We build fire vehicles for refinery and tank-farm brigades. Their crews still man large water cannons inside the danger zone, so we need a remote-controlled, tracked firefighting robot that tows in its hoses, stops and aims.

1. Volume is 20 a year. Parts and labour: at most EUR 95,000 each.
2. The cannon delivers 200 L/s of water or foam with at most 1.1 MPa at the nozzle, and throws 80 m. The operator can change the jet to a flat spray.
3. It aims 90 degrees to each side, and from 5 degrees below level to straight up, by hand too if power fails. At full flow on level ground the weight holds 1.5 times the tipping moment at every aim.
4. Pumps stand elsewhere. Supply is up to 1.6 MPa, proof test 2.4 MPa. Our hoses end in female DN80 snap (Machino) couplings and carry at most 35 L/s each. One pull frees a hose. The cannon sits on a DN150 PN16 flange (285 across, eight 22 mm holes on 240), like our spares.
5. It drives at 1.5 m/s with 15 kW in all, from a 96 V battery that suits our chargers, for 90 minutes at half power. It pulls 10 kN for half a minute from either end. A dead robot can be towed.
6. With the cannon lowered for travel: 3,300 mm long, 1,900 wide, 1,900 high at most. Our trailer takes 2,000 kg.
7. It carries 50 kg of hose and tools on each side, and stands 5 g shocks.
8. Gas of group IIC may be present. Hull and camera head are IP67.
9. Daylight and thermal cameras look all round, and 90 degrees up and down. It also reports gases.
10. Fuses and controls are reached without removing deck or cannon.
11. We are a plate-work and machining shop. Tooling may cost EUR 15,000 in total, and two fitters assemble each robot.

## Design

**The jet is the main load**

Without losses, a 75 mm tip passes 198 L/s at 1.0 MPa (4,418 mm² × 44.7 m/s). For 200 L/s it needs 1.02 MPa and pushes back with 9.05 kN. That is nearly the towing pull of 10 kN, and it acts high up. The elevation axis lies 1,325 mm above the ground. Aimed abeam and 5 degrees down, the jet tips the robot about the far track's centre line with 12.7 kN m.

**Weight against tipping**

The track centres are 1,380 mm apart. At the trailer's 2,000 kg, the weight holds 19.6 kN × 0.69 m = 13.5 kN m, a margin of only 1.07. Mass and stability therefore pull against each other.

Spreading the tracks to the full 1,900 mm width, even at the estimated 2,275 kg, gives 17.6 kN m against 12.8, or 1.38. That still misses 1.5. Outriggers would reach it, but they add mass and must be lifted before each change of position. I keep the narrower stance, and the robot must get driven outriggers that also work by hand, with feet 1.1 m from the centre line: abeam, even 2,000 kg then holds 21.6 kN m against 13.0, or 1.66. Their places along the hull are to be worked out for the other aims, and the feet's grip against the jet's side push is to be tested. While they are up, the controller limits the aim. It reads the riser's pressure and the hull's attitude, and raises the barrel where the margin would fall below 1.5.

**Water stays above the sealed hull**

200 L/s at 35 L/s per hose needs six inlets. They stand at the tail, so that the robot drags the hoses behind it. They feed a 165.1 × 6.35 mm stainless header, a 139.7 mm main pipe and a riser under the DN150 flange. A pipe through the hull would cost two large seals in an IP67 wall. This one runs 760 mm up, over a hull that ends at 620. Two clamp couplings let the main pipe out. At proof pressure the header's plain wall bears 2.4 × 152.4 / (2 × 6.35) = 29 MPa. The openings for the inlets and the main pipe weaken it; the stress there is to be worked out before the proof test.

Each inlet's push ring must move 12 mm under the hose's pawls. A knob in the tail's face pulls it by a forked finger. The finger's rod runs in two bushes 130 mm apart, because the ring pulls well below the rod.

**Bringing the barrel back to the centre**

A simple elbow monitor leaves the barrel beside the slew axis. An offset of just one elbow radius, 105 mm, would load the slew drive with 9.05 × 0.105 = 0.95 kN m. A U-bend brings the barrel back into the centre plane, where the jet passes through both axes. The drives then face friction, small offsets and the barrel's weight.

Both axes use the same swivel: two crossed roller bearings with a 66-tooth worm wheel between them. A 12 N m gearmotor gives about 280 N m at a worm efficiency of 0.35, and 66 rpm becomes 6 degrees a second. That covers a jet offset of 280 / 9.05 = 31 mm, less friction. The barrel, about 35 kg at 0.6 m, asks 206 N m before two gas springs help. A spur drive would need a brake. This worm's lead angle is 4.1 degrees, so it should hold by friction, and a handwheel on its other end works without power.

Two geared jaws at the muzzle flatten the jet. Their actuator gives 7 kN on an 82 mm crank, against an estimated 4 kN at 1.0 MPa. Its end switch is set at a slot of 54 mm, because the force rises steeply beyond that.

**Tracks, springs and drives**

Fixed road wheels would not pitch under the jet, but they would pass every kerb on to battery and electronics. I use twelve sprung arms with stiff 280 N/mm springs. A wheel may bring 7.5 kN at its stop, 190 mm outside the wall: 1.4 kN m. Ribs behind the 9.5 mm S355 sides lead this into floor and top.

Each 7.5 kW motor gives 24 N m at 3,000 rpm. Through 40:1 that is about 900 N m at 75 rpm. Seventeen teeth at 72 mm pitch make 1.53 m/s. At a radius of 195 mm, two tracks pull 9.2 kN continuously and 18.5 kN at peak torque. Tapered bearings outside the hull carry the sprocket, so the reducer sees only torque.

**Keeping sparks in two boxes**

Certifying the whole hull as a flameproof enclosure would make every lid a flame path. Instead, switchgear, track drivers and main controls sit in two bought IIC boxes, one on each side of the main pipe. Most electrical units outside them are bought flameproof or intrinsically safe; those inside the camera head are only sealed. Each box has its own deck hatch on four screws.

Two 48 V, 200 Ah modules store 19.2 kWh. The pack floats, and an insulation monitor opens the contactor at the first fault. The stern isolator cuts both poles of the supply to the boxes before they are opened.

Power and CAN reach the turret in free loops, since slewing is limited. A screw in the pedestal stops it at 95 degrees, so the handwheel cannot wind them up. The camera head turns full circles, so its cables pass through a slip ring on the pan axis. Two gearmotors inside its stainless column pan and tilt both cameras. The gas analyser stands outside the hull, so no sampled gas enters.

**What twenty a year allows**

Hull, decks and covers are cut plate and sheet, folded and welded, which needs hardly any special tooling. The bends, barrel and worm housings are sand-cast in A356. Permanent moulds would take too much of the EUR 15,000, and one housing casting serves both axes. Cast bends have 12 mm walls, enough to face and weld. The fits of both swivel sockets and the bearing seat of the elevation spigot are finished after welding. Wheels, axles and spigots are turned. Tracks, dampers, reducers and worm sets are bought, because their tooling or testing would cost more than the parts.

**Assembly and access**

The hull is welded and painted first. Battery, boxes and gearmotors go in from above; sprocket cartridges go in from outside. Piping is water-tested before the monitor and covers hide it. The hose releases are finished on the header in full view, then the tail slides over them. Wheels, tracks and skirts follow, and the box covers and hatches close last. A handle under the stern opens both brakes for towing.

**Verdict on the brief**

- Cost and tooling: not costed yet. Parts, labour and casting patterns must be priced before release. Sand castings, the shared swivel and bought sets serve both limits.
- Two fitters: to be tested. Each battery module weighs 105 kg and each track 135 kg, so they need a hoist.
- Flow: not shown yet. The 1.02 MPa is for a loss-free tip; within 1.1 MPa, 200 L/s needs a discharge coefficient of about 0.97. It is to be measured, and the tip must be bored wider if it falls short. In the swivels' 110 mm bores the water runs at 21 m/s, so the losses on the way from the inlets are a weak spot. They are to be tested, like throw and spray pattern.
- Aim: 90 degrees to each side, and from 5 below level to 90 up, met. Hand operation is to be tested, since each handwheel also turns its gearmotor backward.
- Tipping: missed. The worst margin is 15.4 / 12.7 = 1.21. The controller allows abeam aim only from about 10 degrees up at full flow. The handwheels bypass this limit, so they must be removable, and freed only by the lowered outriggers.
- Supply: 200 / 6 = 33 L/s per hose stays under 35 only if the hoses share evenly, so the split is to be measured. The cannon's flange, 285 across with eight 22 mm holes on 240, met. M20 threads in the riser's flange below it would miss the 22 mm holes asked for, so it has those holes too, with nuts beneath. The nuts go in from the side before the bolts, whose ends stay about 6 mm clear of the main pipe. Proof pressure and one-pull release are to be tested.
- Driving: 1.53 m/s, 15 kW and 96 V, met. Half power draws about 9.5 kW with losses and auxiliaries, so two hours, met. The drives give the 10 kN pull, but it needs a friction of 0.45, or 0.51 if the robot is lightened to 2,000 kg: to be tested. So is towing with the brakes open.
- Size: about 2,920 long, 1,701 wide and 1,680 high, met without the outriggers. Folded, these have about 100 mm on each side and 380 mm in length; whether they fit is to be checked.
- Mass: missed, about 2,275 kg. The trailer must be uprated, or more than 275 kg must come out of the robot, since the outriggers and the flameproof cameras add to it. Which does the buyer choose?
- Hose load and 5 g shocks: to be tested.
- IIC: missed in the camera head, whose motors, slip ring and cameras are sealed but not explosion-protected. A bought head that is flameproof for IIC must replace it, at more cost and mass. Whether one with the same pan and tilt range passes under the lowered jaws is to be checked. The rest is to be tested.
- IP67: to be tested. The outer covers are open to spray.
- Cameras: full-circle pan and tilt of 90 degrees up and down, met; the all-round thermal view missed. The deck's front plate stands 83 mm above the tilt axis and hides the level view to the rear, where only the mast's cameras look. A flameproof thermal camera must look out over the tail; whether one lens covers the hidden sector is to be worked out. Gas reporting is to be tested.
- Access: met for each box, through one hatch and one box cover. The battery's 315 A fuse sits on the hull's top, 113 mm ahead of the left hatch's opening; reaching it by hand is to be tested.

A level jet straight ahead may pitch the sprung hull by about 2 degrees. The barrel's inclinometer corrects the aim. This is the price of the springs, and it is to be tested.

The model still lacks the outriggers, the removable handwheels with their release, the flameproof camera head and the thermal camera over the tail.

design.py (build123d, millimetres) builds the pieces and their assembly, and ends with product, the parts list, where each made piece names the folder of its shop programs. Its other words: bodies: what moves as one, the first standing still; joins: how the copies of a body hold; joints: a tree, each at 0 in the pose drawn; stops: copies that meet at the end of a range; loops: pins that close a linkage; couples: gears, screws, belts and cables; followers: pushed along until they touch; springs: their two ends; cables: drawn only; order: each copy with the way it comes from, and how far; show: about six seconds of the product at work; carries: the load of its use; yearly: how many are made in a year; spec: the ratings, loads, sizes and flows of such a product; drives: what moves each axis; tools: tool points with their payload. Part 1 of 6:

FILE: design.py
"""Tracked firefighting robot with a 200 L/s foam and water monitor. The nose points to -y."""

from collections import defaultdict
from functools import cache
from itertools import pairwise
from math import acos, atan2, cos, degrees, hypot, pi, radians, sin, sqrt, tan

from build123d import *


# Stock
THIN, SKIN, PANEL, SHEET, PLATE, WALL, HEAVY, SLAB, BLOCK = 1.21, 2.28, 3.04, 4.76, 6.35, 9.53, 12.7, 19.05, 25.4
TUBE, TUBE_WALL = 31.75, 6.35  # square tube of the frame; its wall takes a full M6 thread
FOLD_R = 3  # inside radius of all cover bends
EDGE_BREAK = 0.3  # on the cut edges that a hand meets; flat covers get it from their programs, and are drawn without it
CLEAR = {3: 3.4, 4: 4.5, 5: 5.5, 6: 6.6, 8: 9, 10: 11, 12: 13.5, 16: 17.5, 20: 22}
SIDES = (-1, 1)

# Hull
HULL_X, HULL_Y, BELLY_Z, HULL_TOP = 500, 1290, 250, 620
CHIN_Z, BOW_FOOT, STERN_FOOT, HULL_BEND_R, FLOOR_LAP = 330, -1130, 1200, 10, 100
INNER_X, RIM_Z, FLOOR_Z = HULL_X - WALL, HULL_TOP - WALL, BELLY_Z + PLATE
BULKHEAD_Y = (-225, 110, 694)
HATCH_Y = (-520, 985)  # chambers for the battery and the motors
BATTERY_Y, CONTROL_Y = HATCH_Y[0], 410
HATCH, LID = (800, 496), (864, 560)
FOAM_T, LID_GAP = 3, 2  # washers in the gasket stop the lid at 33 % squeeze
LID_SCREWS = [(x, y) for x in (-416, -208, 0, 208, 416) for y in (-264, 0, 264) if y or abs(x) == 416]
WAY_Z, PACK_X, WAY_X = 520, 45, (192, 272, 352)
BUSHINGS = [(s * x, WAY_Z) for s in SIDES for x in (PACK_X, *WAY_X)]  # cable ways through the bulkheads
BAY_X, BAY_Y, BAY_HATCH, BAY_LID = 320, -55, (216, 256), (280, 320)  # a service hatch on each side of the monitor
BAY_SCREWS = [(x, y) for x in (-124, 0, 124) for y in (-144, 0, 144) if x or y]
DISCONNECT_AT, ANALYSER_AT, LID_GLANDS = (0, 70), (0, -70), [(-45, 75), (45, 75)]  # on the left and the right service lid
RIM_X, RIB_W = 455, 50
RIM_GLANDS = [(s * x, y) for s in SIDES for x, y in ((330, -1000), (RIM_X, 772))]  # each within a hand's reach of a hatch
BREATHER = (RIM_X, -600)
BAR_Y, BAR_SCREWS = 228, (-340, -60, 60, 340)  # floor bars under the battery
TOW_X, TOW_Z, SOCKET_X, SOCKET_Z = 390, 515, 290, 460
TOW_STUD = 30
BRAKE_PULL, BRAKE_LEVER = 20, (140, -200, -250)  # stroke of the brakes' release; on each motor, the height of its cable and the places of lever and abutment
WALL_BOLTS = [*((y + s * 27.5, 505) for y in (-817, -425, 325, 780) for s in SIDES), (780, 450), (1265, 590), (1265, 345), (-1265, 395)]  # fixing points in the hull's sides, closed by bolts

EX_X, EX_BODY, EX_FLANGE, EX_PLAY = WAY_X[1], (310, 496), (370, 560), 2
EX_DEPTH, EX_WALL, EX_RIM, EX_COVER_T, EX_BOSS = 300, 14, 25, 18, 12
EX_SPIGOT, EX_GAP = 26, 0.1  # the cover's spigot and its play in the room: a flame path for group IIC to IEC 60079-1
EX_ROOM = tuple(size - 2 * EX_WALL for size in EX_BODY)
EX_MOUNTS = [(s * 170, y) for s in SIDES for y in (-195, -65, 65, 195)]
EX_SCREWS = [*((s * 166, y) for s in SIDES for y in (-260, -130, 0, 130, 260)), *((x, s * 260) for s in SIDES for x in (-83, 0, 83))]
LINK_Y, LINK_Z = (-90, 50), 570  # the entries that face each other under the main pipe

# Frame under the covers
POST_X = HULL_X - SKIN - TUBE / 2
CORNER_Y = HULL_Y - SKIN - TUBE / 2
TAIL_POST_X = POST_X - 6  # the louvres' nuts and screws pass it as the tail slides off
DECK_Z, DECK_FRONT, DECK_REAR, DECK_HOLE = 925, -790, 835, 164
RAIL_Z = DECK_Z - PANEL - TUBE / 2
RAIL_FRONT, CROSS_HALF = DECK_FRONT + PANEL, POST_X - TUBE / 2
DECK_POST_Y = (RAIL_FRONT + TUBE / 2, -378, 422, 815)
CROSS_RAIL_Y = (RAIL_FRONT + TUBE / 2, -250, CONTROL_Y - 299, CONTROL_Y + 299)
COVER_POST_Y = (-860, 890)
LOW_SCREW_Z, NOSE_SCREW_Z, TAIL_SCREW_Z, BASKET_SCREW_Z = 652, 772, 837, (825, 870)
DECK_SCREW_Y, FRONT_SCREW_X = (-720, -420, -110, 10, 390, 770), (-400, 400)
DECK_PLAY, PANEL_PLAY = 3, 2.5  # at each end of the aft deck's rails, and between side panel and roller bracket
DECK_WAY, DECK_HATCH, GRIP_AT, GRIP = (378, 564), (398, 622), (138, -138), (22, 90)  # a hatch over each flameproof box, and its finger slot
HATCH_SCREWS = [(x, y - CONTROL_Y) for x in (-150, 150) for y in CROSS_RAIL_Y[2:]]

# Tracks and running gear
TRACK_X, TRACK_W, TRACK_PITCH, TRACK_BAND, LUG_H, CORD_DEPTH = 690, 280, 72, 30, 22, 20
HORN_IN, HORN_OUT, HORN_H, WINDOW_L = 17, 37, 26, 44
SPROCKET, SPROCKET_TEETH, SPROCKET_R, SPROCKET_TIP = (1105, 425), 17, 175, 200
ROAD_R, ROAD_Y = 85, [-988 + 370 * k for k in range(6)]
ROAD_Z = TRACK_BAND + LUG_H + ROAD_R
IDLER, IDLER_R = (-1208, 490), 100
ROLLERS, ROLLER_R = [(478, 645), (-590, 645), (-1180, 255)], 60
WHEEL_HALF, GROOVE_HALF = 80, 42
# Bore, outside, width and place of a wheel's two bearings: 6008 in the road wheels, 6007 in the rollers, 6009 in the idlers
SPRUNG, FIXED, LEADING = (40, 68, 15, 45), (35, 62, 14, 50), (45, 75, 16, 45)
AXLE_NUT = {SPRUNG: (35, 1.5, 50, 11.3), FIXED: (30, 1.5, 44, 10.7), LEADING: (40, 1.5, 56, 12.3)}  # thread, pitch, outside and height
SEAL_LAND, LIP_SEAL_W = {SPRUNG: 48, FIXED: 42, LEADING: 52}, 10  # a lip seal closes each wheel toward the hull
CAP_D, CAP_PCD = 108, 88
ARM_RUN, PIVOT_Z, ARM_X, ARM_SWING, ARM_DROOP = 130, 302, 512, 20, 5
ARM_L = hypot(ARM_RUN, PIVOT_Z - ROAD_Z)
PIVOT_D, HUB_D, HUB_L, BUSH_D, AXLE_ROOT, FIXED_ROOT = 40, 66, 66, 52, 56, 60
JOURNAL_D, PIVOT_SEAL, PIVOT_WASHER, PIVOT_ROOT, STUD_ROOT = PIVOT_D - 0.14, (47, 4), 2.5, 50, 40  # the bush closes by 0.06 as it is pressed in
DAMPER_X, DAMPER_RUN, DAMPER_Z, EYE_W = 565, 120, 540, 28
DAMPER_L = hypot(DAMPER_RUN, DAMPER_Z - ROAD_Z)
SEAT_LOW, SEAT_HIGH, SEAT_D, DAMPER_TUBE = 130, 380, 66, 290
COIL_WIRE, COIL_D, COILS = 13.5, 52.5, 8  # 280 N/mm and 259 free: a wheel bears 1.5 kN at ride height and 7.5 kN at the stop, so that the jet pitches the hull little
SLIDE_BOLTS, SLIDE_FRONT, SLIDE_BACK, SLIDE_HALF = [(u, v) for u in (-45, 55) for v in (-46, 46)], 78, 118, 66  # tensioner
SLIDE_SLACK, SLIDE_TAKE_UP = 15, 45  # from where a new track is just at its length; the take-up lengthens the track's way by 60
JACK_X, JACK_Y, JACK_L = 19, IDLER[0] + SLIDE_BACK + 30, 100
SKIRT_X, SKIRT_Y, SKIRT_SCREW_Z = 842, (-670, 75, 855), (327, 505)
SKIRT_TOP, SKIRT_LOW, SKIRT_ENDS, SKIRT_FEET, SKIRT_R = 537, 252, (-1141, 1202), (-976, 1039), 115
BRACKET_TOP, BRACKET_W, BRACKET_R, BRACKET_SCREW_Z = 578, 70, 20, (465, 535)

# Track drive, along its axis from the hull's outer face
DRIVE_PCD, DRIVE_PILOT, DRIVE_FLANGE, HOUSING_L = 170, 110, 16, 148
DRIVE_BEARINGS, DRIVE_RATIO = (5, 112), 40
HUB_AT, HUB_BORE_L, SPROCKET_PCD = 158, 80, 124
REDUCER_SPLINE, HUB_SPLINE = (42, 48, 8), (52, 60, 10)  # ISO 14, eight splines: minor and major diameter, and width; 80 and 50 MPa on the flanks at peak torque
SPLINES, SPLINE_CUTTER, SPLINE_PLAY, SPLINE_PILOT = 8, 7.938, 0.08, 10
REDUCER_L, MOTOR_L, MOTOR_SQ, MOTOR_HOLES = 170, 265, 180, 70

# Nose
FACE_Y, POD_IN, POD_SIDE_Z, POD_TOP_Z, POD_IN_Z = -HULL_Y + SKIN, 290, 795, 815, 790
POD_RISE, POD_EDGE_RISE, POD_EDGE_SLOPE, KNEE_Y, POD_REAR_Z = 0.272, 0.215, 0.7, -905, 936
SHELF_LIP_Z, SHELF_Z, SHELF_FRONT, SHELF_BACK = 692, 715, -1250, -900
LAMP_X, LAMP_Z, SONAR_X, SONAR_Z = 392, 722, 273, 648
NOSE_CAMERA, GAS_INTAKE, SHELF_SCREWS = (0, 665), (-142, 658), [(-193, 680), (193, 680)]
SHELF_DRAIN, POD_SCREW_Y = (145, -1076), (-1170, -910)

# Tail
BACK_Y, TAIL_SIDE_Z, TAIL_TOP, TAIL_SLOPE, TAIL_RISE, BROW_Y, BROW_Z = HULL_Y - SKIN, 872, 1000, 0.45, 0.167, 1255, 962
INLET_X, INLET_Z, SLOT_H = [-350 + 140 * k for k in range(6)], 760, 124
KNOB_X, KNOB_Z = [-292 if k == 1 else x for k, x in enumerate(INLET_X)], 857  # the second stands clear of the stop button
RING_AT, RING_TRAVEL, PLUNGER_OUT, PLUNGER_IN = 48, 12, 12, 57  # each knob pulls its inlet's push ring out under the hose's pawls, by a finger behind the face
ROD_D, STEM_D, GUIDE_L, GUIDE_BUSH = 10, 12.7, 130, (12, 18, 1, 6)  # the finger's rod runs in two bushes so far apart: their seat, flange, its thickness and length
GUIDE_Z, GUIDE_TOP, RETURN_SPRING = 827, 873, (1.2, 15, 10, 62, 45)  # the bushes' rail; wire, outside, coils, free and fitted length: 12 to 20 N
STOP_X, POWER_X, BUTTON_Z = -205, -157, 902
LOUVRE_Y, LOUVRE_Z, LOUVRE_SIZE, LOUVRES, LOUVRE_PITCH = 1118, 748, (290, 135), 13, 20
LOUVRE_SCREWS = [(u, v) for u in (-125, 125) for v in (-59, 59)]
CHANNEL_X, CHANNEL_Y, CHANNEL = (-155, 0, 155), 1000, (100, 55, 25)  # in the tail's top: width above and below, and depth
COVER_SIZE, COVER_Y, COVER_SCREWS = (132, 190), 1095, (59, 80)
BROW_SCREWS, SHOULDER_SCREW_Y = [(x, BROW_Z - 13) for x in (-275, 0, 275)], (880, 1130)
SEAM, SEAM_W = ((464, 945), (261, 1238)), 2  # the edge of the top's lid is a slit in one shell
TAB_Y, TAB_SCREW_Z = 846, (824, 895, 932)
CLINCH_HOLE = 6.4  # for M5 self-clinching nuts
ANTENNA, ANTENNA_TOP, BEACON_Y, MAST = (435, 1172), 1372, 920, (-297, 610)
DECK_PLUG, PLUG_H, BEACON_CABLE = (40, 240), 42, (-115, BEACON_Y)
BEACON_GLAND = (86, 42)  # reach and height of its cable entry

# Baskets
BASKET_X, BASKET_Y, BASKET_STRAIGHT, BASKET_HALF, BASKET_RETURN = 795, 22, 565, 812, 548
BASKET_LOW, BASKET_FLOOR, BASKET_TOP = 805, 905, 1005
BASKET_BLOCK_Z = (812, 896)
SEAM_SCREWS = [(HULL_X + 12, z) for z in (850, 925, 985)]
BASKET_SCREWS = [(y, z) for y in DECK_POST_Y[1:3] for z in BASKET_SCREW_Z]
LIGHT_HOLE, LIGHT_Z, LIGHT_PITCH = (112, 36, 54), 944, 158  # foot, head and height of the four-cornered holes

# Waterway under the deck
HEADER_Y, HEADER_HALF, HEADER_D, HEADER_WALL = 1010, 436, 165.1, 6.35  # DN150 tube
MAIN_D, MAIN_WALL = 139.7, 6.35  # DN125 tube
STUB_L, PIPE_GAP, COUPLING_L = 200, 2, 110  # two couplings let the main pipe out from over the control chamber
G3, G3_PITCH = 87.88, 2.309  # G 3 pipe thread
G_HALF, G_HALF_PITCH = 20.96, 1.814  # G 1/2 pipe thread
NIPPLE_Y, VALVE_Y, VALVE_L = HEADER_Y + 66, 1135, 120
NIPPLE_L = VALVE_Y + 24 - NIPPLE_Y
FLANGE_D, FLANGE_T, FLANGE_PCD = 285, 22, 240  # DN150 PN16
GASKET_T, FLANGE_GAP, PEDESTAL_T = 2, 1.7, 25  # the gasket is squeezed by 15 %
RISER_TOP, SEAT_SQ, SEAT_HOLES, FOOT_X = 855, 330, 130, 470
RISER_Z, DRAIN_Z, GAUGE_Z = HULL_TOP + 2 * SLAB, 684, 790

# Monitor
SLEW_Y, SLEW_Z, ELEVATION = -50, 1020, 26
LOWEST = -5  # the jaws then clear the camera head, however it is turned
SLEW_RANGE, SLEW_STOP = 90, 95  # past the range, a lug under the worm housing meets the head of a screw in the pedestal
STOP_SCREW_Z, STOP_HEAD_D, STOP_SEAT, STOP_LUG = -22, 16, (18, 0.6), (78, 92, 20, 20)  # the screw's spot face; a lug's inner and outer end, width and height
PIPE_D, PIPE_WALL, ELBOW_R, LOOP_R, LOOP_TILT = 152, 12, 105, 150, 22
SPIGOT_D, SPIGOT_BORE, SPIGOT_ROOT, SPIGOT_L, RELIEF_R = 130, 110, 20, 86.5, 1.5
NUT_THREAD, NUT_PITCH, NUT_D, NUT_H, NUT_SCREW, SHIM = 128, 1.5, 146, 12, 7.5, 0.46  # a ring nut clamps the inner rings, and the socket the outer ones through a shim
RACE_D, RACE_W, WHEEL_W, WHEEL_KEY_L = 160, 15, 30, 28
RACE_SEAT, SPIGOT_SEAT, WHEEL_BORE, WORM_PLAY = RACE_D - 0.03, SPIGOT_D - 0.07, SPIGOT_D + 0.03, 0.15
SOCKET_SEAT, SEAL_BORE, WELD_STOCK = RACE_D + 0.05, 126, 0.4  # the socket slides onto its bearing; these fits are cut after welding
KEYWAY_W, KEYWAY_TO = 8.06, 68.8  # DIN 6885 hub keyway 8 D10
CASE_D, CASE_LIP, CASE_TOP, CASE_ROOM, SOCKET_FLANGE, SOCKET_NECK, SOCKET_END = 206, 8, 64, 174, 10, 168, 88
CASE_SCREWS = [(95 * cos(radians(a)), 95 * sin(radians(a))) for a in (0, 180, 50, 130, 230, 310)]
WORM_MODULE, WORM_TEETH, WORM_PITCH_D, WORM_THREAD = 2.5, 66, 35, 60
WORM_Y, WORM_Z = (WORM_MODULE * WORM_TEETH + WORM_PITCH_D) / 2, RACE_W + WHEEL_W / 2
WORM_LEAD, WHEEL_D = pi * WORM_MODULE, WORM_MODULE * (WORM_TEETH + 3)
WORM_HALF, WORM_CASE_D, WORM_PCD, ADAPTER_L, GEARMOTOR_PCD = 105, 66, 54, 25, 84
LOOP_Z = SLEW_Z + SOCKET_END + ELBOW_R
LOOP_LEG = SPIGOT_ROOT + SOCKET_END
TRUNNION = (SLEW_Y - 2 * LOOP_R * cos(radians(LOOP_TILT)), LOOP_Z + 2 * LOOP_R * sin(radians(LOOP_TILT)))
STRUT_FOOT, STRUT_HEAD, STRUT_X = (280, -35), (25, -98), 17  # gas springs: from the slew swivel, and along and above the barrel
SENSOR_X, SENSOR_D, SENSOR_H, SENSOR_SCREWS = 72, 48, 24, [(0, -18), (0, 18)]  # the inclinometer on the elevation axis
SPRAY_X, SPRAY_VALVE_Z, SPRAY_TOP = -75, 1430, 1680
CLIP_REACH, CLIP_T = 45, 1.2  # the cable's clip under the elevation swivel
BOX_AT, BOX_SIZE = (60, 150, 1150), (140, 70, 145)

# Barrel, along its axis from the elevation axis
NECK_END, NECK_FLANGE_D, NECK_PCD, JET_D, NOZZLE_END = 235, 184, 168, 75, 465  # with 10 bar the tip passes 198 L/s, and pushes back with 8.84 kN
NECK_RECESS, PILOT_RELIEF = 12, 0.3  # the nozzle's pilot stops short of the recess's floor, so that only the flanges bear
VANE_L, VANE_D, VANE_KEY = 60, 138, (3.175, 3)  # width and depth of the slots that keep the vanes from turning
SLEEVE_START, SLEEVE_END, SLEEVE_D, SLEEVE_BORE, SLEEVE_SCREW = 390, 570, 192, 177.8, 403
AIR_WINDOW, AIR_WINDOW_AT = (72, 96), 495
MUZZLE, BARREL_D, MUZZLE_D, BARREL_WALL = 975, 198, 166, 7
JAW_PIVOT, JAW_MODULE, JAW_TEETH, COLLAR_X = 930, 4, 24, 104  # gear sectors
JAW_R, JAW_SWING, JAW_FILLET = JAW_MODULE * JAW_TEETH / 2, 33, 1.6  # the actuator's end switch is set so that the shut jaws leave a slot of 54, which spreads the jet to a flat fan
JAW_ROOT, JAW_ANGLE, JAW_L, CROSSBAR_AT = (52, 76), 19, 238, 22
CRANK_R, CRANK_SCREWS, ACTUATOR_AT, ACTUATOR_X = 82, [(18, 24), (52, 69)], 440, 142.3
LUG_W, LUG_BORE, DOWEL_IN = 14, 12, 17  # the eyes of the actuator, and how deep the jaws' pins sit

# Camera head
CAMERA_Y, STAND_Z, BASE_T, BASE_D, BASE_PCD = -1100, 705, 30, 186, 168
COLUMN_D, COLUMN_WALL, COLUMN_Z, COLUMN_TOP = 146.05, 6.35, 745, 1010
TILT_Z, TILT, HEAD_X = 922, 13, 165
HEAD_D, HEAD_WALL, HEAD_FRONT, HEAD_BACK, SPOT_UP = 95.25, 6.35, 122, 140, 108
PTZ_MODULE, PTZ_WHEEL, PTZ_PINION, PTZ_FACE = 1.5, 40, 18, 10
PTZ_CENTRES = PTZ_MODULE * (PTZ_WHEEL + PTZ_PINION) / 2
PAN_GEAR_Z, PAN_PLATE_Z, TILT_GEAR_X, TILT_PLATE_X = 804, 827, 26, 22

# Electrics on the trays of the two boxes: place, and length, width and height
TRAY_SIZE, TRAY_SCREWS = (276, 462), [(u, v) for u in (-125, 125) for v in (-224, 224)]
DRIVER_SIZE = (220, 140, 75)
POWER_UNITS = {
    "Converter": ((-30, 166), (170, 100, 55)),
    "Servo driver": ((0, 38), DRIVER_SIZE),
    "Contactor": ((-15, -75), (66, 66, 75)),
    "Insulation monitor": ((90, -75), (56, 44, 45)),
    "Minus bar": ((-70, -140), (90, 44, 45)),
    "Main fuse": ((-62, -194), (110, 40, 40)),
    "Fuse block": ((75, -194), (90, 44, 45)),
    "Charge contactor": ((75, -139), (80, 54, 70)),
}
CONTROL_UNITS = {
    "Radio": ((-70, 176), (100, 80, 35)),
    "Servo driver": ((0, 59), DRIVER_SIZE),
    "Controller": ((-45, -74), (150, 110, 45)),
    "Monitor relay": ((94, -100), (50, 44, 50)),
    "Battery manager": ((-50, -176), (140, 80, 35)),
    "Branch breaker": ((90, -176), (60, 80, 70)),
}
CASES = {name: size for name, (_, size) in (POWER_UNITS | CONTROL_UNITS).items()} | {"Gas analyser": (190, 110, 90)}
EARTH_STUDS = {-1: (100, -45), 1: (110, 150)}
BOARD_AT, BOARD_SIZE, BOARD_LIFT = (69, 176), (130, 80), 12
BOARD_HOLES = [(u, v) for u in (-60, 60) for v in (-35, 35)]
BOARD_PLUGS = {**{name: (20 * k - 40, -30) for k, name in enumerate(("right brake", "contactor", "left brake", "lamps", "beacon"))}, "supply": (-40, 30), "stop": (-15, 30), "link": (30, 30)}
MODULE_X, MODULE_Z, MODULE_SIZE = 200, FLOOR_Z + TUBE, (380, 420, 300)


# ---------------------------------------------------------------- sketches and features that many pieces share

MIN_Z = (Align.CENTER, Align.CENTER, Align.MIN)
MAX_Z = (Align.CENTER, Align.CENTER, Align.MAX)


def polar(r, angle):
    return r * cos(radians(angle)), r * sin(radians(angle))


def circle_of(pcd, count, start=0):
    return [polar(pcd / 2, start + 360 * k / count) for k in range(count)]


def corners_of(u, v):
    return [(a * u, b * v) for a in SIDES for b in SIDES]


def both_ways(points):
    """An outline from its right half."""
    return [*points, *((-p[0], *p[1:]) for p in reversed(points) if p[0])]


def outline(points, plane=Plane.XY):
    """A face from corners (x, y), or (x, y, radius) where one is rounded."""
    runs = []
    for before, p, after in zip([points[-1], *points], points, [*points[1:], points[0]]):
        corner = Vector(p[:2])
        a, b = (Vector(before[:2]) - corner).normalized(), (Vector(after[:2]) - corner).normalized()
        half = radians(a.get_angle(b)) / 2
        r = p[2] if len(p) > 2 else 0
        runs.append([corner + a * (r / tan(half)), corner + (a + b).normalized() * (r / sin(half) - r), corner + b * (r / tan(half))] if r else [corner])
    edges = []
    for run, following in zip(runs, [*runs[1:], runs[0]]):
        edges += [Edge.make_three_point_arc(*run)] if len(run) > 1 else []
        edges += [Edge.make_line(run[-1], following[0])] if (run[-1] - following[0]).length > 1e-6 else []
    face = Face(Wire(edges))
    return plane * (face if face.normal_at().Z > 0 else -face)


def section(points):
    """Half the section of a round piece, from corners (diameter, z), or (diameter, z, chamfer)."""
    flat, corners = [Vector(p[0] / 2, p[1]) for p in points], []
    for k, p in enumerate(points):
        ways = [(flat[j % len(flat)] - flat[k]).normalized() for j in (k - 1, k + 1)]
        corners += [flat[k] + w * p[2] for w in ways] if len(p) > 2 else [flat[k]]
    return outline([(c.X, c.Y) for c in corners], Plane.XZ)


def ring_section(bore, d, length, start=0, edge=0.5):
    return section([(bore, start, edge), (d, start, edge), (d, start + length, edge), (bore, start + length, edge)])


def round_wheels(wheels):
    """The straights of a band round circles (x, y, r) that are listed anticlockwise: start, end and outward angle of each."""
    runs = []
    for (x0, y0, r0), (x1, y1, r1) in zip(wheels, [*wheels[1:], wheels[0]]):
        out = degrees(atan2(y1 - y0, x1 - x0) - acos((r0 - r1) / hypot(x1 - x0, y1 - y0)))
        runs.append((Vector(x0, y0) + Vector(polar(r0, out)), Vector(x1, y1) + Vector(polar(r1, out)), out))
    return runs


def band(wheels, grown=0, plane=Plane.XY):
    """The face inside a band round circles (x, y, r)."""
    wheels = [(x, y, r + grown) for x, y, r in wheels]
    runs, edges = round_wheels(wheels), []
    for (start, end, out), (following, _, turned), (x, y, r) in zip(runs, [*runs[1:], runs[0]], [*wheels[1:], wheels[0]]):
        edges += [Edge.make_line(start, end), Edge.make_three_point_arc(end, Vector(x, y) + Vector(polar(r, out + (turned - out) % 360 / 2)), following)]
    return plane * Face(Wire(edges))


def gear_outline(module, teeth, backlash, start=0, count=None):
    """The edges of involute teeth (20 degrees), the first centred on the angle start."""
    pitch = module * teeth / 2
    base, tip, root = pitch * cos(radians(20)), pitch + module, pitch - 1.25 * module
    involute = lambda r: degrees(tan(a := acos(min(base / r, 1))) - a)
    half = lambda r: degrees((pi * module - 2 * backlash) / 4 / pitch) + involute(pitch) - involute(r)
    low, edges = max(base, root), []
    for k in range(count or teeth):
        middle = start + 360 * k / teeth
        rise, fall = ([polar(r, middle + way * half(r)) for r in (low, (low + tip) / 2, tip)] for way in SIDES)
        feet = [polar(root, middle + way * half(low)) for way in SIDES]
        edges += [Edge.make_three_point_arc(*rise), Edge.make_three_point_arc(rise[2], polar(tip, middle), fall[2]), Edge.make_three_point_arc(*fall[::-1])]
        edges += [Edge.make_line(feet[0], rise[0]), Edge.make_line(fall[0], feet[1])] if low > root else []
        edges += [Edge.make_three_point_arc(feet[1], polar(root, middle + 180 / teeth), polar(root, middle + 360 / teeth - half(low)))]
    return edges


def folded(facets, out, t=SKIN, r=FOLD_R):
    """Bent sheet from its outer facets in a row, each a list of corners; neighbours share two. out: the way the first one faces."""
    flats = [[Vector(p) for p in facet] for facet in facets]
    normal = Face(Wire.make_polygon(flats[0])).normal_at()
    normals, bends = [normal if normal.dot(Vector(out)) > 0 else -normal], []
    for k, (one, other) in enumerate(pairwise(list(flats))):
        a, b = [p for p in one if any((p - q).length < 1e-6 for q in other)]
        along = (b - a).normalized()
        inward = [sum(f, Vector()) / len(f) - a for f in (one, other)]
        u, v = ((w - along * w.dot(along)).normalized() for w in inward)
        angle, axis, convex = (-u).get_angle(v), (-u).cross(v).normalized(), v.dot(normals[k]) < 0
        normals.append(normals[k].rotate(Axis((0, 0, 0), axis), angle))
        setback, reach = (r + t * convex) * tan(radians(angle / 2)), []
        for j, w in ((k, u), (k + 1, v)):
            kept, depth = [], lambda p: (p - a).dot(w) - setback
            for p, q in zip(flats[j], [*flats[j][1:], flats[j][0]]):
                kept += [p] * (depth(p) > 0) + ([p + (q - p) * (depth(p) / (depth(p) - depth(q)))] if depth(p) * depth(q) < 0 else [])
            flats[j] = kept
            reach.append(sorted((p - a).dot(along) for p in kept if abs(depth(p)) < 1e-6))
        p, q = (a + u * setback + along * s for s in (max(e[0] for e in reach), min(e[-1] for e in reach)))
        edge = Face(Wire.make_polygon([p, q, q - normals[k] * t, p - normals[k] * t]))
        bends.append(Solid.revolve(edge, angle, Axis(p + normals[k] * (-r - t if convex else r), axis)))
    walls = [Solid.extrude(Face(Wire.make_polygon(f)), n * -t) for f, n in zip(flats, normals)]
    return walls[0].fuse(*walls[1:], *bends, tol=1e-5).clean()


def strip(profile, half):
    """The facets of a strip that is bent to a profile (y, z) and reaches half to each side."""
    return [[(-half, *a), (half, *a), (half, *b), (-half, *b)] for a, b in pairwise(profile)]


def drill(spots, d, depth, plane=Plane.XY):
    """Holes from a plane inward."""
    with Locations(plane), Locations(*spots):
        Cylinder(d / 2, depth, align=MAX_Z, mode=Mode.SUBTRACT)


def drill_through(spots, d, plane=Plane.XY, reach=30):
    drill(spots, d, 2 * reach, plane.offset(reach))


def boss(d, start, end, plane=Plane.XY, spots=((0, 0),), mode=Mode.ADD):
    with Locations(plane.offset(start)), Locations(*spots):
        Cylinder(d / 2, end - start, align=MIN_Z, mode=mode)


def block(size, place=(0, 0, 0), r=0, mode=Mode.ADD):
    """A block that stands on place, its upright edges rounded by r."""
    extrude(outline([(*p, r) for p in both_ways([(size[0] / 2, -size[1] / 2), (size[0] / 2, size[1] / 2)])], Plane(place)), size[2], mode=mode)


def hexagon(flats, start, end, mode=Mode.ADD):
    extrude(outline(circle_of(flats / cos(pi / 6), 6), Plane.XY.offset(start)), end - start, mode=mode)


def key_slot(width, length, plane, depth, mode=Mode.SUBTRACT):
    """A round-ended slot along the plane's x, from the plane outward."""
    extrude(band([(s * (length - width) / 2, 0, width / 2) for s in SIDES], plane=plane), depth, mode=mode)


def square_tube(length):
    """Frame tube along z from 0."""
    block((TUBE, TUBE, length), r=TUBE_WALL)
    block((TUBE - 2 * TUBE_WALL, TUBE - 2 * TUBE_WALL, length), mode=Mode.SUBTRACT)


def tap_tube(heights, way=(1, 0, 0), d=6):
    for z in heights:
        drill([(0, 0)], d, TUBE_WALL + 1, Plane(Vector(way) * TUBE / 2 + Vector(0, 0, z), z_dir=way))


def light_hole(plane):
    foot, head, high = LIGHT_HOLE
    extrude(outline(both_ways([(foot / 2, -high / 2, 4), (head / 2, high / 2, 8)]), plane), 10, both=True, mode=Mode.SUBTRACT)


# ---------------------------------------------------------------- hull

LEAN = [1, 1, 1, -1, -1, -1]  # the front arms lead and the rear ones trail
PIVOTS = [(y + way * ARM_RUN, PIVOT_Z) for y, way in zip(ROAD_Y, LEAN)]
DAMPER_TOPS = [(y + way * DAMPER_RUN, DAMPER_Z) for y, way in zip(ROAD_Y, LEAN)]
BOW = [(-HULL_Y, RIM_Z), (-HULL_Y, CHIN_Z), (BOW_FOOT, BELLY_Z), (BOW_FOOT + FLOOR_LAP, BELLY_Z)]
STERN = [(HULL_Y, RIM_Z), (HULL_Y, CHIN_Z), (STERN_FOOT, BELLY_Z), (STERN_FOOT - FLOOR_LAP, BELLY_Z)]
FRONT, BACK = Plane.XZ.offset(HULL_Y), Plane.XZ.offset(-HULL_Y)
CHIN = Plane((0, (HULL_Y + STERN_FOOT) / 2, (CHIN_Z + BELLY_Z) / 2), x_dir=(1, 0, 0), z_dir=(0, CHIN_Z - BELLY_Z, STERN_FOOT - HULL_Y))


def moved(spots, by):
    return [(u + by[0], v + by[1]) for u, v in spots]


@cache
def make_hull_side():
    with BuildPart() as p:
        knees = [(*c, HULL_BEND_R + PLATE) for c in (BOW[1], BOW[2], STERN[2], STERN[1])]
        extrude(outline([BOW[0], *knees, STERN[0]]), WALL)
        drill_through([SPROCKET], DRIVE_PILOT + 1)
        drill_through(moved(circle_of(DRIVE_PCD, 8, 22.5), SPROCKET), CLEAR[10])
        drill_through(PIVOTS, PIVOT_ROOT + 0.4)
        drill_through(DAMPER_TOPS, STUD_ROOT + 0.4)
        drill_through(moved(SLIDE_BOLTS, IDLER), 10)
        drill_through([(y, z) for y in SKIRT_Y for z in BRACKET_SCREW_Z] + WALL_BOLTS, 10)
    return p.part


@cache
def make_wall_rib():
    # it stands behind an arm's pivot and its damper's stud, and leads their moments into floor and top
    with BuildPart() as p:
        extrude(outline([(15, FLOOR_Z), (RIB_W, FLOOR_Z), (RIB_W, RIM_Z), (15, RIM_Z), (0, RIM_Z - 15), (0, FLOOR_Z + 15)]), WALL / 2, both=True)
    return p.part


@cache
def make_hull_floor():
    with BuildPart() as p:
        block((2 * INNER_X, STERN[3][0] - BOW[3][0], PLATE))
    return p.part


@cache
def make_bow_plate():
    with BuildPart() as p:
        add(folded(strip(BOW, INNER_X), (0, -1, 0), PLATE, HULL_BEND_R))
        drill_through([(s * TOW_X, TOW_Z) for s in SIDES], 20.5, FRONT)
    return p.part


@cache
def make_stern_plate():
    with BuildPart() as p:
        add(folded(strip(STERN, INNER_X), (0, 1, 0), PLATE, HULL_BEND_R))
        drill_through([(0, TOW_Z)], 20.5, BACK)
        drill_through([(s * SOCKET_X, SOCKET_Z) for s in SIDES], 50.5, BACK)
        drill_through([(0, 0)], 22.5, CHIN, 10)
    return p.part


@cache
def make_bulkhead():
    with BuildPart() as p:
        extrude(outline(both_ways([(INNER_X - 15, FLOOR_Z), (INNER_X, FLOOR_Z + 15), (INNER_X, RIM_Z - 15), (INNER_X - 15, RIM_Z)])), PLATE)
        drill_through(BUSHINGS, 50)
    return p.part


@cache
def make_hull_top():
    with BuildPart() as p:
        block((2 * HULL_X, 2 * HULL_Y, WALL))
        for y in HATCH_Y:
            block((*HATCH, WALL), (0, y, 0), 15, Mode.SUBTRACT)
            drill_through(moved(LID_SCREWS, (0, y)), 8)
        for s in SIDES:
            block((*BAY_HATCH, WALL), (s * BAY_X, BAY_Y, 0), 15, Mode.SUBTRACT)
            drill_through(moved(BAY_SCREWS, (s * BAY_X, BAY_Y)), 8)
            block((*(size + 2 * EX_PLAY for size in EX_BODY), WALL), (s * EX_X, CONTROL_Y, 0), 24, Mode.SUBTRACT)
            drill_through(moved(EX_MOUNTS, (s * EX_X, CONTROL_Y)), 8)
        drill_through([*RIM_GLANDS, (0, CAMERA_Y), BREATHER], 25)
        drill_through(moved(corners_of(FOOT_X, 70), (0, HEADER_Y)), 10)
    return p.part


@cache
def make_monitor_seat():
    with BuildPart() as p:
        block((SEAT_SQ, SEAT_SQ, SLAB), r=20)
        drill_through(corners_of(SEAT_HOLES, SEAT_HOLES), 16)
    return p.part


@cache
def make_chamber_lid():
    with BuildPart() as p:
        block((*LID, PLATE), r=20)
        drill_through(LID_SCREWS, CLEAR[8])
    return p.part


@cache
def make_lid_gasket():
    with BuildPart() as p:
        block((*LID, FOAM_T), r=20)
        block((*HATCH, FOAM_T), r=15, mode=Mode.SUBTRACT)
        drill_through(LID_SCREWS, 20.5)
    return p.part


def bay_lid():
    block((*BAY_LID, PLATE), r=20)
    drill_through(BAY_SCREWS, CLEAR[8])


@cache
def make_service_lid():
    with BuildPart() as p:
        bay_lid()
        drill_through([DISCONNECT_AT], 50.5)
    return p.part


@cache
def make_gland_lid():
    with BuildPart() as p:
        bay_lid()
        drill_through(LID_GLANDS, 25.5)
        drill_through(moved(unit_screws("Gas analyser"), ANALYSER_AT), 5)
    return p.part


@cache
def make_service_gasket():
    with BuildPart() as p:
        block((*BAY_LID, FOAM_T), r=20)
        block((*BAY_HATCH, FOAM_T), r=15, mode=Mode.SUBTRACT)
        drill_through(BAY_SCREWS, 20.5)
    return p.part


@cache
def make_floor_bar():
    with BuildPart() as p:
        square_tube(HATCH[0])
        tap_tube([HATCH[0] / 2 + x for x in BAR_SCREWS])
    return p.part


@cache
def make_deck_post():
    with BuildPart() as p:
        square_tube(RAIL_Z - TUBE / 2 - HULL_TOP)
        tap_tube([LOW_SCREW_Z - HULL_TOP])
        drill_through([(0, z - HULL_TOP) for z in BASKET_SCREW_Z], CLEAR[6], Plane.YZ)
    return p.part


@cache
def make_nose_post():
    with BuildPart() as p:
        square_tube(NOSE_SCREW_Z + 14 - HULL_TOP)
        tap_tube([z - HULL_TOP for z in (LOW_SCREW_Z, NOSE_SCREW_Z)])
    return p.part


@cache
def make_cover_post():
    with BuildPart() as p:
        square_tube(TAIL_SCREW_Z + 20 - HULL_TOP)
        tap_tube([z - HULL_TOP for z in (LOW_SCREW_Z, TAIL_SCREW_Z)])
    return p.part


@cache
def make_side_rail():
    with BuildPart() as p:
        square_tube(DECK_POST_Y[-1] + TUBE / 2 - RAIL_FRONT)
        tap_tube([y - RAIL_FRONT for y in DECK_SCREW_Y])
    return p.part


@cache
def make_cross_rail():
    with BuildPart() as p:
        square_tube(2 * CROSS_HALF)
        tap_tube([CROSS_HALF + x for x in FRONT_SCREW_X])
    return p.part


@cache
def make_deck_rail():
    with BuildPart() as p:
        square_tube(2 * (CROSS_HALF - DECK_PLAY))
        tap_tube({CROSS_HALF - DECK_PLAY + s * EX_X + x for s in SIDES for x, _ in HATCH_SCREWS}, (-1, 0, 0))
    return p.part


@cache
def make_bulkhead_grommet():
    with BuildPart() as p:
        revolve(section([(44, -10), (50.4, -10, 1), (50.4, 0), (58, 0), (58, 2), (44, 2, 1)]), Axis.Z)
    return p.part


@cache
def make_tow_pad():
    # it takes the ring's stud, and leads the pull into the hull's top
    with BuildPart() as p:
        extrude(outline(both_ways([(80, -70, 15), (80, RIM_Z - TOW_Z)])), BLOCK)
        drill_through([(0, 0)], 20)
    return p.part


@cache
def make_tow_ring_base():
    with BuildPart() as p:
        revolve(section([(0, -TOW_STUD), (20, -TOW_STUD, 1), (20, 0), (60, 0), (60, 12, 3), (0, 12)]), Axis.Z)
        extrude(band([(0, 28, 20), (0, 20, 20)], plane=Plane.YZ), 21, both=True)
        boss(23, -21, 21, Plane.YZ, [(0, 28)], Mode.SUBTRACT)
    return p.part


@cache
def make_tow_ring():
    with BuildPart() as p:
        bow = outline([(-40, 0, 17), (-40, -106, 39), (40, -106, 39), (40, 0, 17)]).outer_wire()
        sweep(Face(Wire.make_circle(11, Plane(bow @ 0, z_dir=bow % 0))), bow)
    return p.part


# ---------------------------------------------------------------- running gear

TRACK_WHEELS = [(*SPROCKET, SPROCKET_R), *((*c, ROLLER_R) for c in ROLLERS[:2]), (*IDLER, IDLER_R), (*ROLLERS[2], ROLLER_R), (ROAD_Y[0], ROAD_Z, ROAD_R), (ROAD_Y[-1], ROAD_Z, ROAD_R)]


def track_links():
    """A plane on the steel cords at each half pitch, x along the track and y outward; the first lies on a sprocket tooth."""
    cord = band(TRACK_WHEELS, CORD_DEPTH).outer_wire()
    first = cord.param_at_point((SPROCKET[0] + SPROCKET_R + CORD_DEPTH, SPROCKET[1], 0))
    count = 2 * round(cord.length / TRACK_PITCH)
    way = -1 if (cord % first).Y > 0 else 1
    return [Plane(cord @ (t := (first + k / count) % 1), x_dir=cord % t * way, z_dir=(0, 0, 1)) for k in range(count)]


@cache
def make_track():
    tread, links = TRACK_BAND - CORD_DEPTH, track_links()
    lug = lambda z, high: outline(both_ways([(25, tread - 6), (17, tread + high)]), Plane.XY.offset(z)).outer_wire()
    lugs = [Solid.make_loft([lug(s * z, high) for z, high in ((HORN_IN + 1, LUG_H), (105, LUG_H), (TRACK_W / 2 - 1, 10))], ruled=True) for s in SIDES]
    horn = outline(both_ways([(13, 5 - CORD_DEPTH), (7, -CORD_DEPTH - HORN_H)]))
    horns = [Solid.extrude(Pos(Z=s * HORN_IN) * horn, (0, 0, s * (HORN_OUT - HORN_IN))) for s in SIDES]
    window = Solid.make_box(WINDOW_L, 50, 2 * HORN_IN - 2, Plane((-WINDOW_L / 2, -25, 1 - HORN_IN)))
    bars = [link * Pos(X=s * 6) * solid for link in links[1::2] for s, solid in zip(SIDES, lugs)]
    above = Solid.make_box(4 * HULL_Y, HULL_Y, 2 * TRACK_W, Plane((-2 * HULL_Y, 0, -TRACK_W)))  # the floor flattens the bars that meet it
    with BuildPart() as p:
        extrude(band(TRACK_WHEELS, TRACK_BAND) - band(TRACK_WHEELS), TRACK_W / 2, both=True)
        add([link * window for link in links[::2]], mode=Mode.SUBTRACT, clean=False)
        add([link * solid for link in links[1::2] for solid in horns] + [bar & above if bar.bounding_box().min.Y < -0.01 else bar for bar in bars], clean=False)
    return p.part


def twin_wheel(r, bearings):
    """Two rims that straddle the guide horns; the outer rings turn with it, so their seats are 0.03 tight."""
    bore, outside, _, place = bearings
    waist, rim, seat = min(2 * (r - HORN_H - 4), outside + 16), 2 * r, outside - 0.03
    half = [(bore + 14, place), (seat, place), (seat, WHEEL_HALF - 4, 0.5), (CAP_D + 2, WHEEL_HALF - 4), (CAP_D + 2, WHEEL_HALF), (rim, WHEEL_HALF, 3), (rim, GROOVE_HALF), (waist, GROOVE_HALF)]
    revolve(section([*half, *((c[0], -c[1], *c[2:]) for c in half[::-1])]), Axis.Z)
    drill(circle_of(CAP_PCD, 5, 90), 6, 16, Plane.XY.offset(WHEEL_HALF - 4))


@cache
def make_road_wheel():
    with BuildPart() as p:
        twin_wheel(ROAD_R, SPRUNG)
    return p.part


@cache
def make_idler():
    with BuildPart() as p:
        twin_wheel(IDLER_R, LEADING)
    return p.part


@cache
def make_track_roller():
    with BuildPart() as p:
        twin_wheel(ROLLER_R, FIXED)
    return p.part


@cache
def make_wheel_cap():
    with BuildPart() as p:
        revolve(section([(0, 5), (50, 5), (50, 0), (CAP_D, 0, 0.5), (CAP_D, 8, 2), (0, 8)]), Axis.Z)
        drill_through(circle_of(CAP_PCD, 5, 90), CLEAR[6])
    return p.part


def wheel_spacer(bearings):
    bore, _, _, place = bearings
    revolve(ring_section(bore + 0.3, bore + 8, 2 * place), Axis.Z)


@cache
def make_road_spacer():
    with BuildPart() as p:
        wheel_spacer(SPRUNG)
    return p.part


@cache
def make_roller_spacer():
    with BuildPart() as p:
        wheel_spacer(FIXED)
    return p.part


@cache
def make_idler_spacer():
    with BuildPart() as p:
        wheel_spacer(LEADING)
    return p.part


@cache
def inner_ring(bearings):
    # the row of balls is drawn as a rib
    bore, outside, width, _ = bearings
    rim, rib = bore + 9, outside - 7
    with BuildPart() as p:
        revolve(section([(bore, 0), (rim, 0), (rim, 3), (rib, 3), (rib, width - 3), (rim, width - 3), (rim, width), (bore, width)]), Axis.Z)
    return p.part


@cache
def outer_ring(bearings):
    bore, outside, width, _ = bearings
    lip, track = bore + 9.6, outside - 6.9
    with BuildPart() as p:
        revolve(section([(lip, 0), (outside, 0), (outside, width), (lip, width), (lip, width - 2.95), (track, width - 2.95), (track, 2.95), (lip, 2.95)]), Axis.Z)
    return p.part


@cache
def lip_seal(bearings):
    with BuildPart() as p:
        revolve(ring_section(SEAL_LAND[bearings], bearings[1] + 0.2, LIP_SEAL_W), Axis.Z)
    return p.part


@cache
def axle_nut(bearings):
    thread, _, outside, high = AXLE_NUT[bearings]
    with BuildPart() as p:
        ring_nut(thread, outside, high)
    return p.part


def axle_thread(bearings):
    """Diameter, pitch, outer and inner end of an axle's thread, with z = 0 in the middle of the track."""
    (thread, pitch, _, high), face = AXLE_NUT[bearings], sum(bearings[2:])
    return thread, pitch, face + high + 2, face + 2


def axle_end(bearings):
    """From the inner bearing's shoulder to the threaded end."""
    (thread, _, end, start), bore, face = axle_thread(bearings), bearings[0], sum(bearings[2:])
    return [(SEAL_LAND[bearings], -face, 1), (bore, -face), (bore, face - 1, 0.5), (thread - 3, face - 1), (thread - 3, start), (thread, start), (thread, end, 1), (0, end)]


def clip_groove(d, root, start, width):
    return [(d, start), (root, start), (root, start + width), (d, start + width)]


@cache
def make_road_axle():
    root, eye, land = ARM_X - TRACK_X, DAMPER_X - TRACK_X, SEAL_LAND[SPRUNG]
    with BuildPart() as p:
        revolve(section([(0, root), (AXLE_ROOT, root, 1), (AXLE_ROOT, eye - EYE_W / 2, 0.5), (land, eye - EYE_W / 2), *clip_groove(land, 45.5, eye + EYE_W / 2, 1.85), *axle_end(SPRUNG)]), Axis.Z)
    return p.part


def fixed_axle(bearings, root):
    """The large chamfer takes a weld that is dressed flush."""
    revolve(section([(0, root), (FIXED_ROOT, root, 6), (FIXED_ROOT, -102), (SEAL_LAND[bearings], -84), *axle_end(bearings)]), Axis.Z)


@cache
def make_roller_axle():
    with BuildPart() as p:
        fixed_axle(FIXED, HULL_X + PANEL_PLAY + 1 - TRACK_X)
    return p.part


@cache
def make_idler_axle():
    with BuildPart() as p:
        fixed_axle(LEADING, HULL_X + 1 - TRACK_X)
    return p.part


@cache
def make_swing_arm():
    with BuildPart() as p:
        extrude(band([(0, 0, 50), (ARM_L, 0, 44)]), SLAB)
        drill_through([(0, 0)], HUB_D + 0.4)
        drill_through([(ARM_L, 0)], AXLE_ROOT + 0.4)
    return p.part


@cache
def make_arm_hub():
    with BuildPart() as p:
        revolve(ring_section(BUSH_D, HUB_D, HUB_L, edge=1), Axis.Z)
    return p.part


@cache
def make_arm_bush():
    (seal, deep), outside, length = PIVOT_SEAL, BUSH_D + 0.06, HUB_L + 2
    with BuildPart() as p:
        revolve(section([(seal, 0), (outside, 0, 0.5), (outside, length, 0.5), (seal, length), (seal, length - deep), (PIVOT_D, length - deep, 0.5), (PIVOT_D, deep, 0.5), (seal, deep)]), Axis.Z)
    return p.part

@cache
def make_pivot_seal():
    with BuildPart() as p:
        revolve(ring_section(JOURNAL_D, PIVOT_SEAL[0] + 0.2, PIVOT_SEAL[1], edge=0.3), Axis.Z)
    return p.part


PIVOT_COLLAR = ARM_X - HULL_X - 3
PIVOT_CLIP = PIVOT_COLLAR + HUB_L + 2.2 + PIVOT_WASHER
PIVOT_END, GREASE_AT = PIVOT_CLIP + 7, PIVOT_COLLAR + 1 + HUB_L / 2


@cache
def make_pivot_pin():
    with BuildPart() as p:
        revolve(section([(0, -WALL), (PIVOT_ROOT, -WALL, 1), (PIVOT_ROOT, 0), (64, 0), (64, PIVOT_COLLAR, 0.5), (JOURNAL_D, PIVOT_COLLAR),
                         *clip_groove(JOURNAL_D, 37.5, PIVOT_CLIP, 1.85), (JOURNAL_D, PIVOT_END, 1), (0, PIVOT_END)]), Axis.Z)
        boss(6, PIVOT_END - 10, PIVOT_END, mode=Mode.SUBTRACT)  # the grease goes from the nipple to the middle of the bush, and out past its seals
        boss(5, GREASE_AT - 3, PIVOT_END, mode=Mode.SUBTRACT)
        boss(3, 0, PIVOT_D, Plane.YZ, [(0, GREASE_AT)], Mode.SUBTRACT)
    return p.part


@cache
def make_grease_nipple():
    with BuildPart() as p:
        hexagon(7, 0, 3)
        revolve(section([(0, -5.5), (6, -5.5, 0.6), (6, 3), (4.5, 5), (4.5, 6.5), (6.5, 8), (4, 10), (0, 10)]), Axis.Z)
    return p.part


@cache
def make_damper_stud():
    eye = DAMPER_X - HULL_X
    with BuildPart() as p:
        revolve(section([(0, -WALL), (STUD_ROOT, -WALL, 1), (STUD_ROOT, 0), (47, 0), (47, eye - EYE_W / 2, 5), (25, eye - EYE_W / 2),
                         *clip_groove(25, 23.9, eye + EYE_W / 2, 1.3), (25, eye + EYE_W / 2 + 6, 1), (0, eye + EYE_W / 2 + 6)]), Axis.Z)
    return p.part


def damper_stroke(swing=ARM_SWING):
    swung = polar(ARM_L, degrees(atan2(PIVOT_Z - ROAD_Z, ARM_RUN)) - swing)
    return DAMPER_L - hypot(swung[0] - ARM_RUN + DAMPER_RUN, DAMPER_Z - PIVOT_Z + swung[1])


@cache
def make_damper_tube():
    with BuildPart() as p:
        revolve(section([(0, 26), (26, 26), (26, 36), (38, 42), (38, SEAT_LOW - 8), (SEAT_D, SEAT_LOW - 8), (SEAT_D, SEAT_LOW), (38, SEAT_LOW), (38, DAMPER_TUBE, 2), (16.1, DAMPER_TUBE), (16.1, 150), (0, 150)]), Axis.Z)
        boss(66, 0.2 - EYE_W / 2, EYE_W / 2 - 0.2, Plane.YZ)
        drill_through([(0, 0)], SEAL_LAND[SPRUNG] + 0.1, Plane.YZ)
    return p.part


@cache
def make_damper_rod():
    bump = DAMPER_TUBE + damper_stroke()
    with BuildPart() as p:
        revolve(section([(0, 200), (16, 200), (16, bump), (34, bump), (34, SEAT_HIGH), (SEAT_D, SEAT_HIGH), (SEAT_D, SEAT_HIGH + 8), (24, SEAT_HIGH + 14), (24, DAMPER_L - 14), (0, DAMPER_L - 14)]), Axis.Z)
        boss(40, 0.2 - EYE_W / 2, EYE_W / 2 - 0.2, Plane.YZ, [(0, DAMPER_L)])
        drill_through([(0, DAMPER_L)], 25.1, Plane.YZ)
    return p.part


@cache
def make_damper_spring():
    rise = SEAT_HIGH - SEAT_LOW - COIL_WIRE
    coil = Edge.make_helix(rise / COILS, rise, COIL_D / 2, (0, 0, COIL_WIRE / 2))
    with BuildPart() as p:
        sweep(Face(Wire.make_circle(COIL_WIRE / 2, Plane(coil @ 0, z_dir=coil % 0))), coil, is_frenet=True)
    return p.part


BRACKET_STEP = HULL_TOP - ROLLERS[0][1] - 9


@cache
def make_roller_bracket():
    with BuildPart() as p:
        extrude(band([(0, 0, 48), (-25, -115, 15), (25, -115, 15)]), BLOCK)
        block((100, 100, PANEL_PLAY), (0, BRACKET_STEP + 50, 0), mode=Mode.SUBTRACT)  # the side panel drops in behind it
        drill_through([(0, 0)], FIXED_ROOT + 0.4)
    return p.part


@cache
def make_idler_slide():
    with BuildPart() as p:
        extrude(outline([(-SLIDE_FRONT, -SLIDE_HALF, 12), (SLIDE_BACK, -SLIDE_HALF, 12), (SLIDE_BACK, SLIDE_HALF, 12), (-SLIDE_FRONT, SLIDE_HALF, 12)]), HEAVY)
        drill_through([(0, 0)], FIXED_ROOT + 0.4)
        for spot in moved(SLIDE_BOLTS, ((SLIDE_TAKE_UP - SLIDE_SLACK) / 2, 0)):
            key_slot(CLEAR[10], SLIDE_SLACK + SLIDE_TAKE_UP + CLEAR[10], Plane((*spot, 0)), HEAVY)
    return p.part


@cache
def make_jack_block():
    with BuildPart() as p:
        block((BLOCK, 2 * BLOCK, 2 * JACK_X))
        drill_through([(0, JACK_X)], 12, Plane.YZ)
    return p.part


@cache
def make_jack_pad():
    # a tongue from the axle to the jack screw, which also stiffens the slide
    with BuildPart() as p:
        block((SLIDE_BACK - 20, 48, HEAVY), (SLIDE_BACK / 2 + 10, 0, 0))
        drill_through([(0, 0)], FIXED_ROOT + 0.4)
    return p.part


@cache
def make_skirt():
    ends = [(SKIRT_ENDS[0], SKIRT_TOP, SKIRT_R), (SKIRT_ENDS[0], SKIRT_LOW + 92, SKIRT_R), (SKIRT_FEET[0], SKIRT_LOW, 10)]
    ends += [(SKIRT_FEET[1], SKIRT_LOW, 10), (SKIRT_ENDS[1], SKIRT_LOW + 92, SKIRT_R), (SKIRT_ENDS[1], SKIRT_TOP, SKIRT_R)]
    with BuildPart() as p:
        extrude(outline(ends), PANEL)
        drill_through([(y, z) for y in SKIRT_Y for z in SKIRT_SCREW_Z], CLEAR[10])
    return p.part


@cache
def make_skirt_bracket():
    reach = SKIRT_X - HULL_X
    with BuildPart() as p:
        add(folded(strip([(0, BRACKET_SCREW_Z[0] - 22), (0, BRACKET_TOP), (reach, BRACKET_TOP), (reach, SKIRT_SCREW_Z[0] - 25)], BRACKET_W / 2), (0, -1, 0), WALL, BRACKET_R))
        drill_through([(0, z) for z in BRACKET_SCREW_Z], CLEAR[10], Plane.XZ)
        drill_through([(0, z) for z in SKIRT_SCREW_Z], 10, Plane.XZ.offset(-reach))
        drill_through([(0, z) for z in BRACKET_SCREW_Z], 18, Plane.XZ.offset(-reach))  # for the screws and their driver
    return p.part


# ---------------------------------------------------------------- track drive: z runs outward from the hull's outer face

SPROCKET_AT = TRACK_X - HULL_X - BLOCK / 2
REDUCER_AT = -WALL - REDUCER_L
SHAFT_END, SHAFT_START, SHAFT_NECK = HUB_AT + HUB_BORE_L, -95, DRIVE_BEARINGS[0] - 17
SHAFT_SPLINES = ((REDUCER_SPLINE, SHAFT_START - 5, SHAFT_NECK - SPLINE_PILOT / 2), (HUB_SPLINE, HUB_AT + SPLINE_PILOT / 2, SHAFT_END + 5))


def spline_root(spline):
    """From the axis to the flat root on each side of a tooth."""
    return round(spline[0] / 2 * cos(pi / SPLINES) - 0.15, 1)


def spline_slots(spline):
    """The corners of what the broach cuts."""
    _, major, width = spline
    slot = [(major / 2 + 0.1, -width / 2), (major / 2 + 0.1, width / 2), (width / 2 / tan(pi / SPLINES), width / 2)]
    return [tuple(Vector(corner).rotate(Axis.Z, 360 * k / SPLINES))[:2] for k in range(SPLINES) for corner in slot]


@cache
def make_sprocket():
    with BuildPart() as p:
        with BuildSketch() as plan:
            Circle(SPROCKET_R)
            with PolarLocations(0, SPROCKET_TEETH):
                Polygon((SPROCKET_R - 3, -17), (SPROCKET_TIP, -6), (SPROCKET_TIP, 6), (SPROCKET_R - 3, 17), align=None)
            fillet([v for v in plan.vertices() if hypot(v.X, v.Y) < SPROCKET_R + 1], 5)
            Circle(45, mode=Mode.SUBTRACT)
            with PolarLocations(120, 6):
                Circle(30, mode=Mode.SUBTRACT)
        extrude(amount=BLOCK)
        chamfer([e for e in p.edges().filter_by(GeomType.CIRCLE) if abs(e.radius - 45) < 0.01], 1)
        drill_through(circle_of(SPROCKET_PCD, 6, 30), CLEAR[12])
    return p.part


def sprocket_hub_blank():
    (minor, major, _), pilot = HUB_SPLINE, HUB_AT + SPLINE_PILOT
    revolve(section([(major, HUB_AT, 0.5), (150, HUB_AT, 1), (150, SPROCKET_AT, 0.5), (89.9, SPROCKET_AT), (89.9, SHAFT_END + 1, 1), (minor, SHAFT_END + 1, 0.5), (minor, pilot, 0.5), (major, pilot)]), Axis.Z)


@cache
def make_sprocket_hub():
    with BuildPart() as p:
        sprocket_hub_blank()
        extrude(outline(spline_slots(HUB_SPLINE), Plane.XY.offset(HUB_AT)), HUB_BORE_L + 1, mode=Mode.SUBTRACT)
        drill_through(circle_of(SPROCKET_PCD, 6, 30), 12, Plane.XY.offset(HUB_AT))
    return p.part


def sprocket_shaft_blank():
    (inner, outer), small, large = DRIVE_BEARINGS, REDUCER_SPLINE[1] - SPLINE_PLAY, HUB_SPLINE[1] - SPLINE_PLAY
    revolve(section([(0, SHAFT_START), (small, SHAFT_START, 1), (small, SHAFT_NECK), (50, SHAFT_NECK, 0.8), (50, inner - 2), (47.5, inner - 2), (47.5, inner + 1), (55, inner + 1, 0.5), (55, outer + 23),
                     (65, outer + 23, 0.5), (65, HUB_AT, 0.5), (large, HUB_AT), (large, SHAFT_END, 1), (0, SHAFT_END)]), Axis.Z)


@cache
def make_sprocket_shaft():
    with BuildPart() as p:
        sprocket_shaft_blank()
        for spline, start, end in SHAFT_SPLINES:  # an end mill cuts each flank, and leaves the roots flat
            flanks = [Plane((spline_root(spline), s * (spline[2] - SPLINE_PLAY + SPLINE_CUTTER) / 2, (start + end) / 2), x_dir=(0, 0, 1), z_dir=(1, 0, 0)) for s in SIDES]
            with PolarLocations(0, SPLINES):
                add([Solid.extrude(band([(s * (end - start - SPLINE_CUTTER) / 2, 0, SPLINE_CUTTER / 2) for s in SIDES], plane=plane), (10, 0, 0)) for plane in flanks], mode=Mode.SUBTRACT)
        drill([(0, 0)], 16, 36, Plane.XY.offset(SHAFT_END))
    return p.part


@cache
def make_hub_washer():
    with BuildPart() as p:
        boss(72, 0, WALL)
        drill_through([(0, 0)], CLEAR[16])
    return p.part


@cache
def make_drive_housing():
    inner, outer = DRIVE_BEARINGS
    with BuildPart() as p:
        revolve(section([(90, -WALL - 5, 0.5), (DRIVE_PILOT - 0.05, -WALL - 5, 1), (DRIVE_PILOT - 0.05, 0), (196, 0, 0.5), (196, DRIVE_FLANGE, 1), (125, DRIVE_FLANGE, 3), (125, HOUSING_L, 2),
                         (90, HOUSING_L, 1), (90, outer), (80, outer), (80, inner + 23), (90, inner + 23)]), Axis.Z)
        drill_through(circle_of(DRIVE_PCD, 8, 22.5), CLEAR[10])
    return p.part


@cache
def make_taper_cone():
    with BuildPart() as p:
        revolve(section([(55, 0), (68, 0), (68, 1), (79.9, 1), (73.9, 22), (55, 22)]), Axis.Z)
    return p.part


@cache
def make_taper_cup():
    with BuildPart() as p:
        revolve(section([(79, 4.5), (90, 4.5, 0.5), (90, 23, 0.5), (73.7, 23)]), Axis.Z)
    return p.part


@cache
def make_shaft_seal():
    with BuildPart() as p:
        revolve(ring_section(65, 90.2, 10), Axis.Z)
    return p.part


def ring_nut(d, outside, high):
    """A round nut with four spanner slots."""
    revolve(ring_section(d, outside, high), Axis.Z)
    with PolarLocations(outside / 2, 4):
        Box(4, 5, 2 * high, mode=Mode.SUBTRACT)


@cache
def make_shaft_nut():
    with BuildPart() as p:
        ring_nut(50, 70, 12.6)
    return p.part
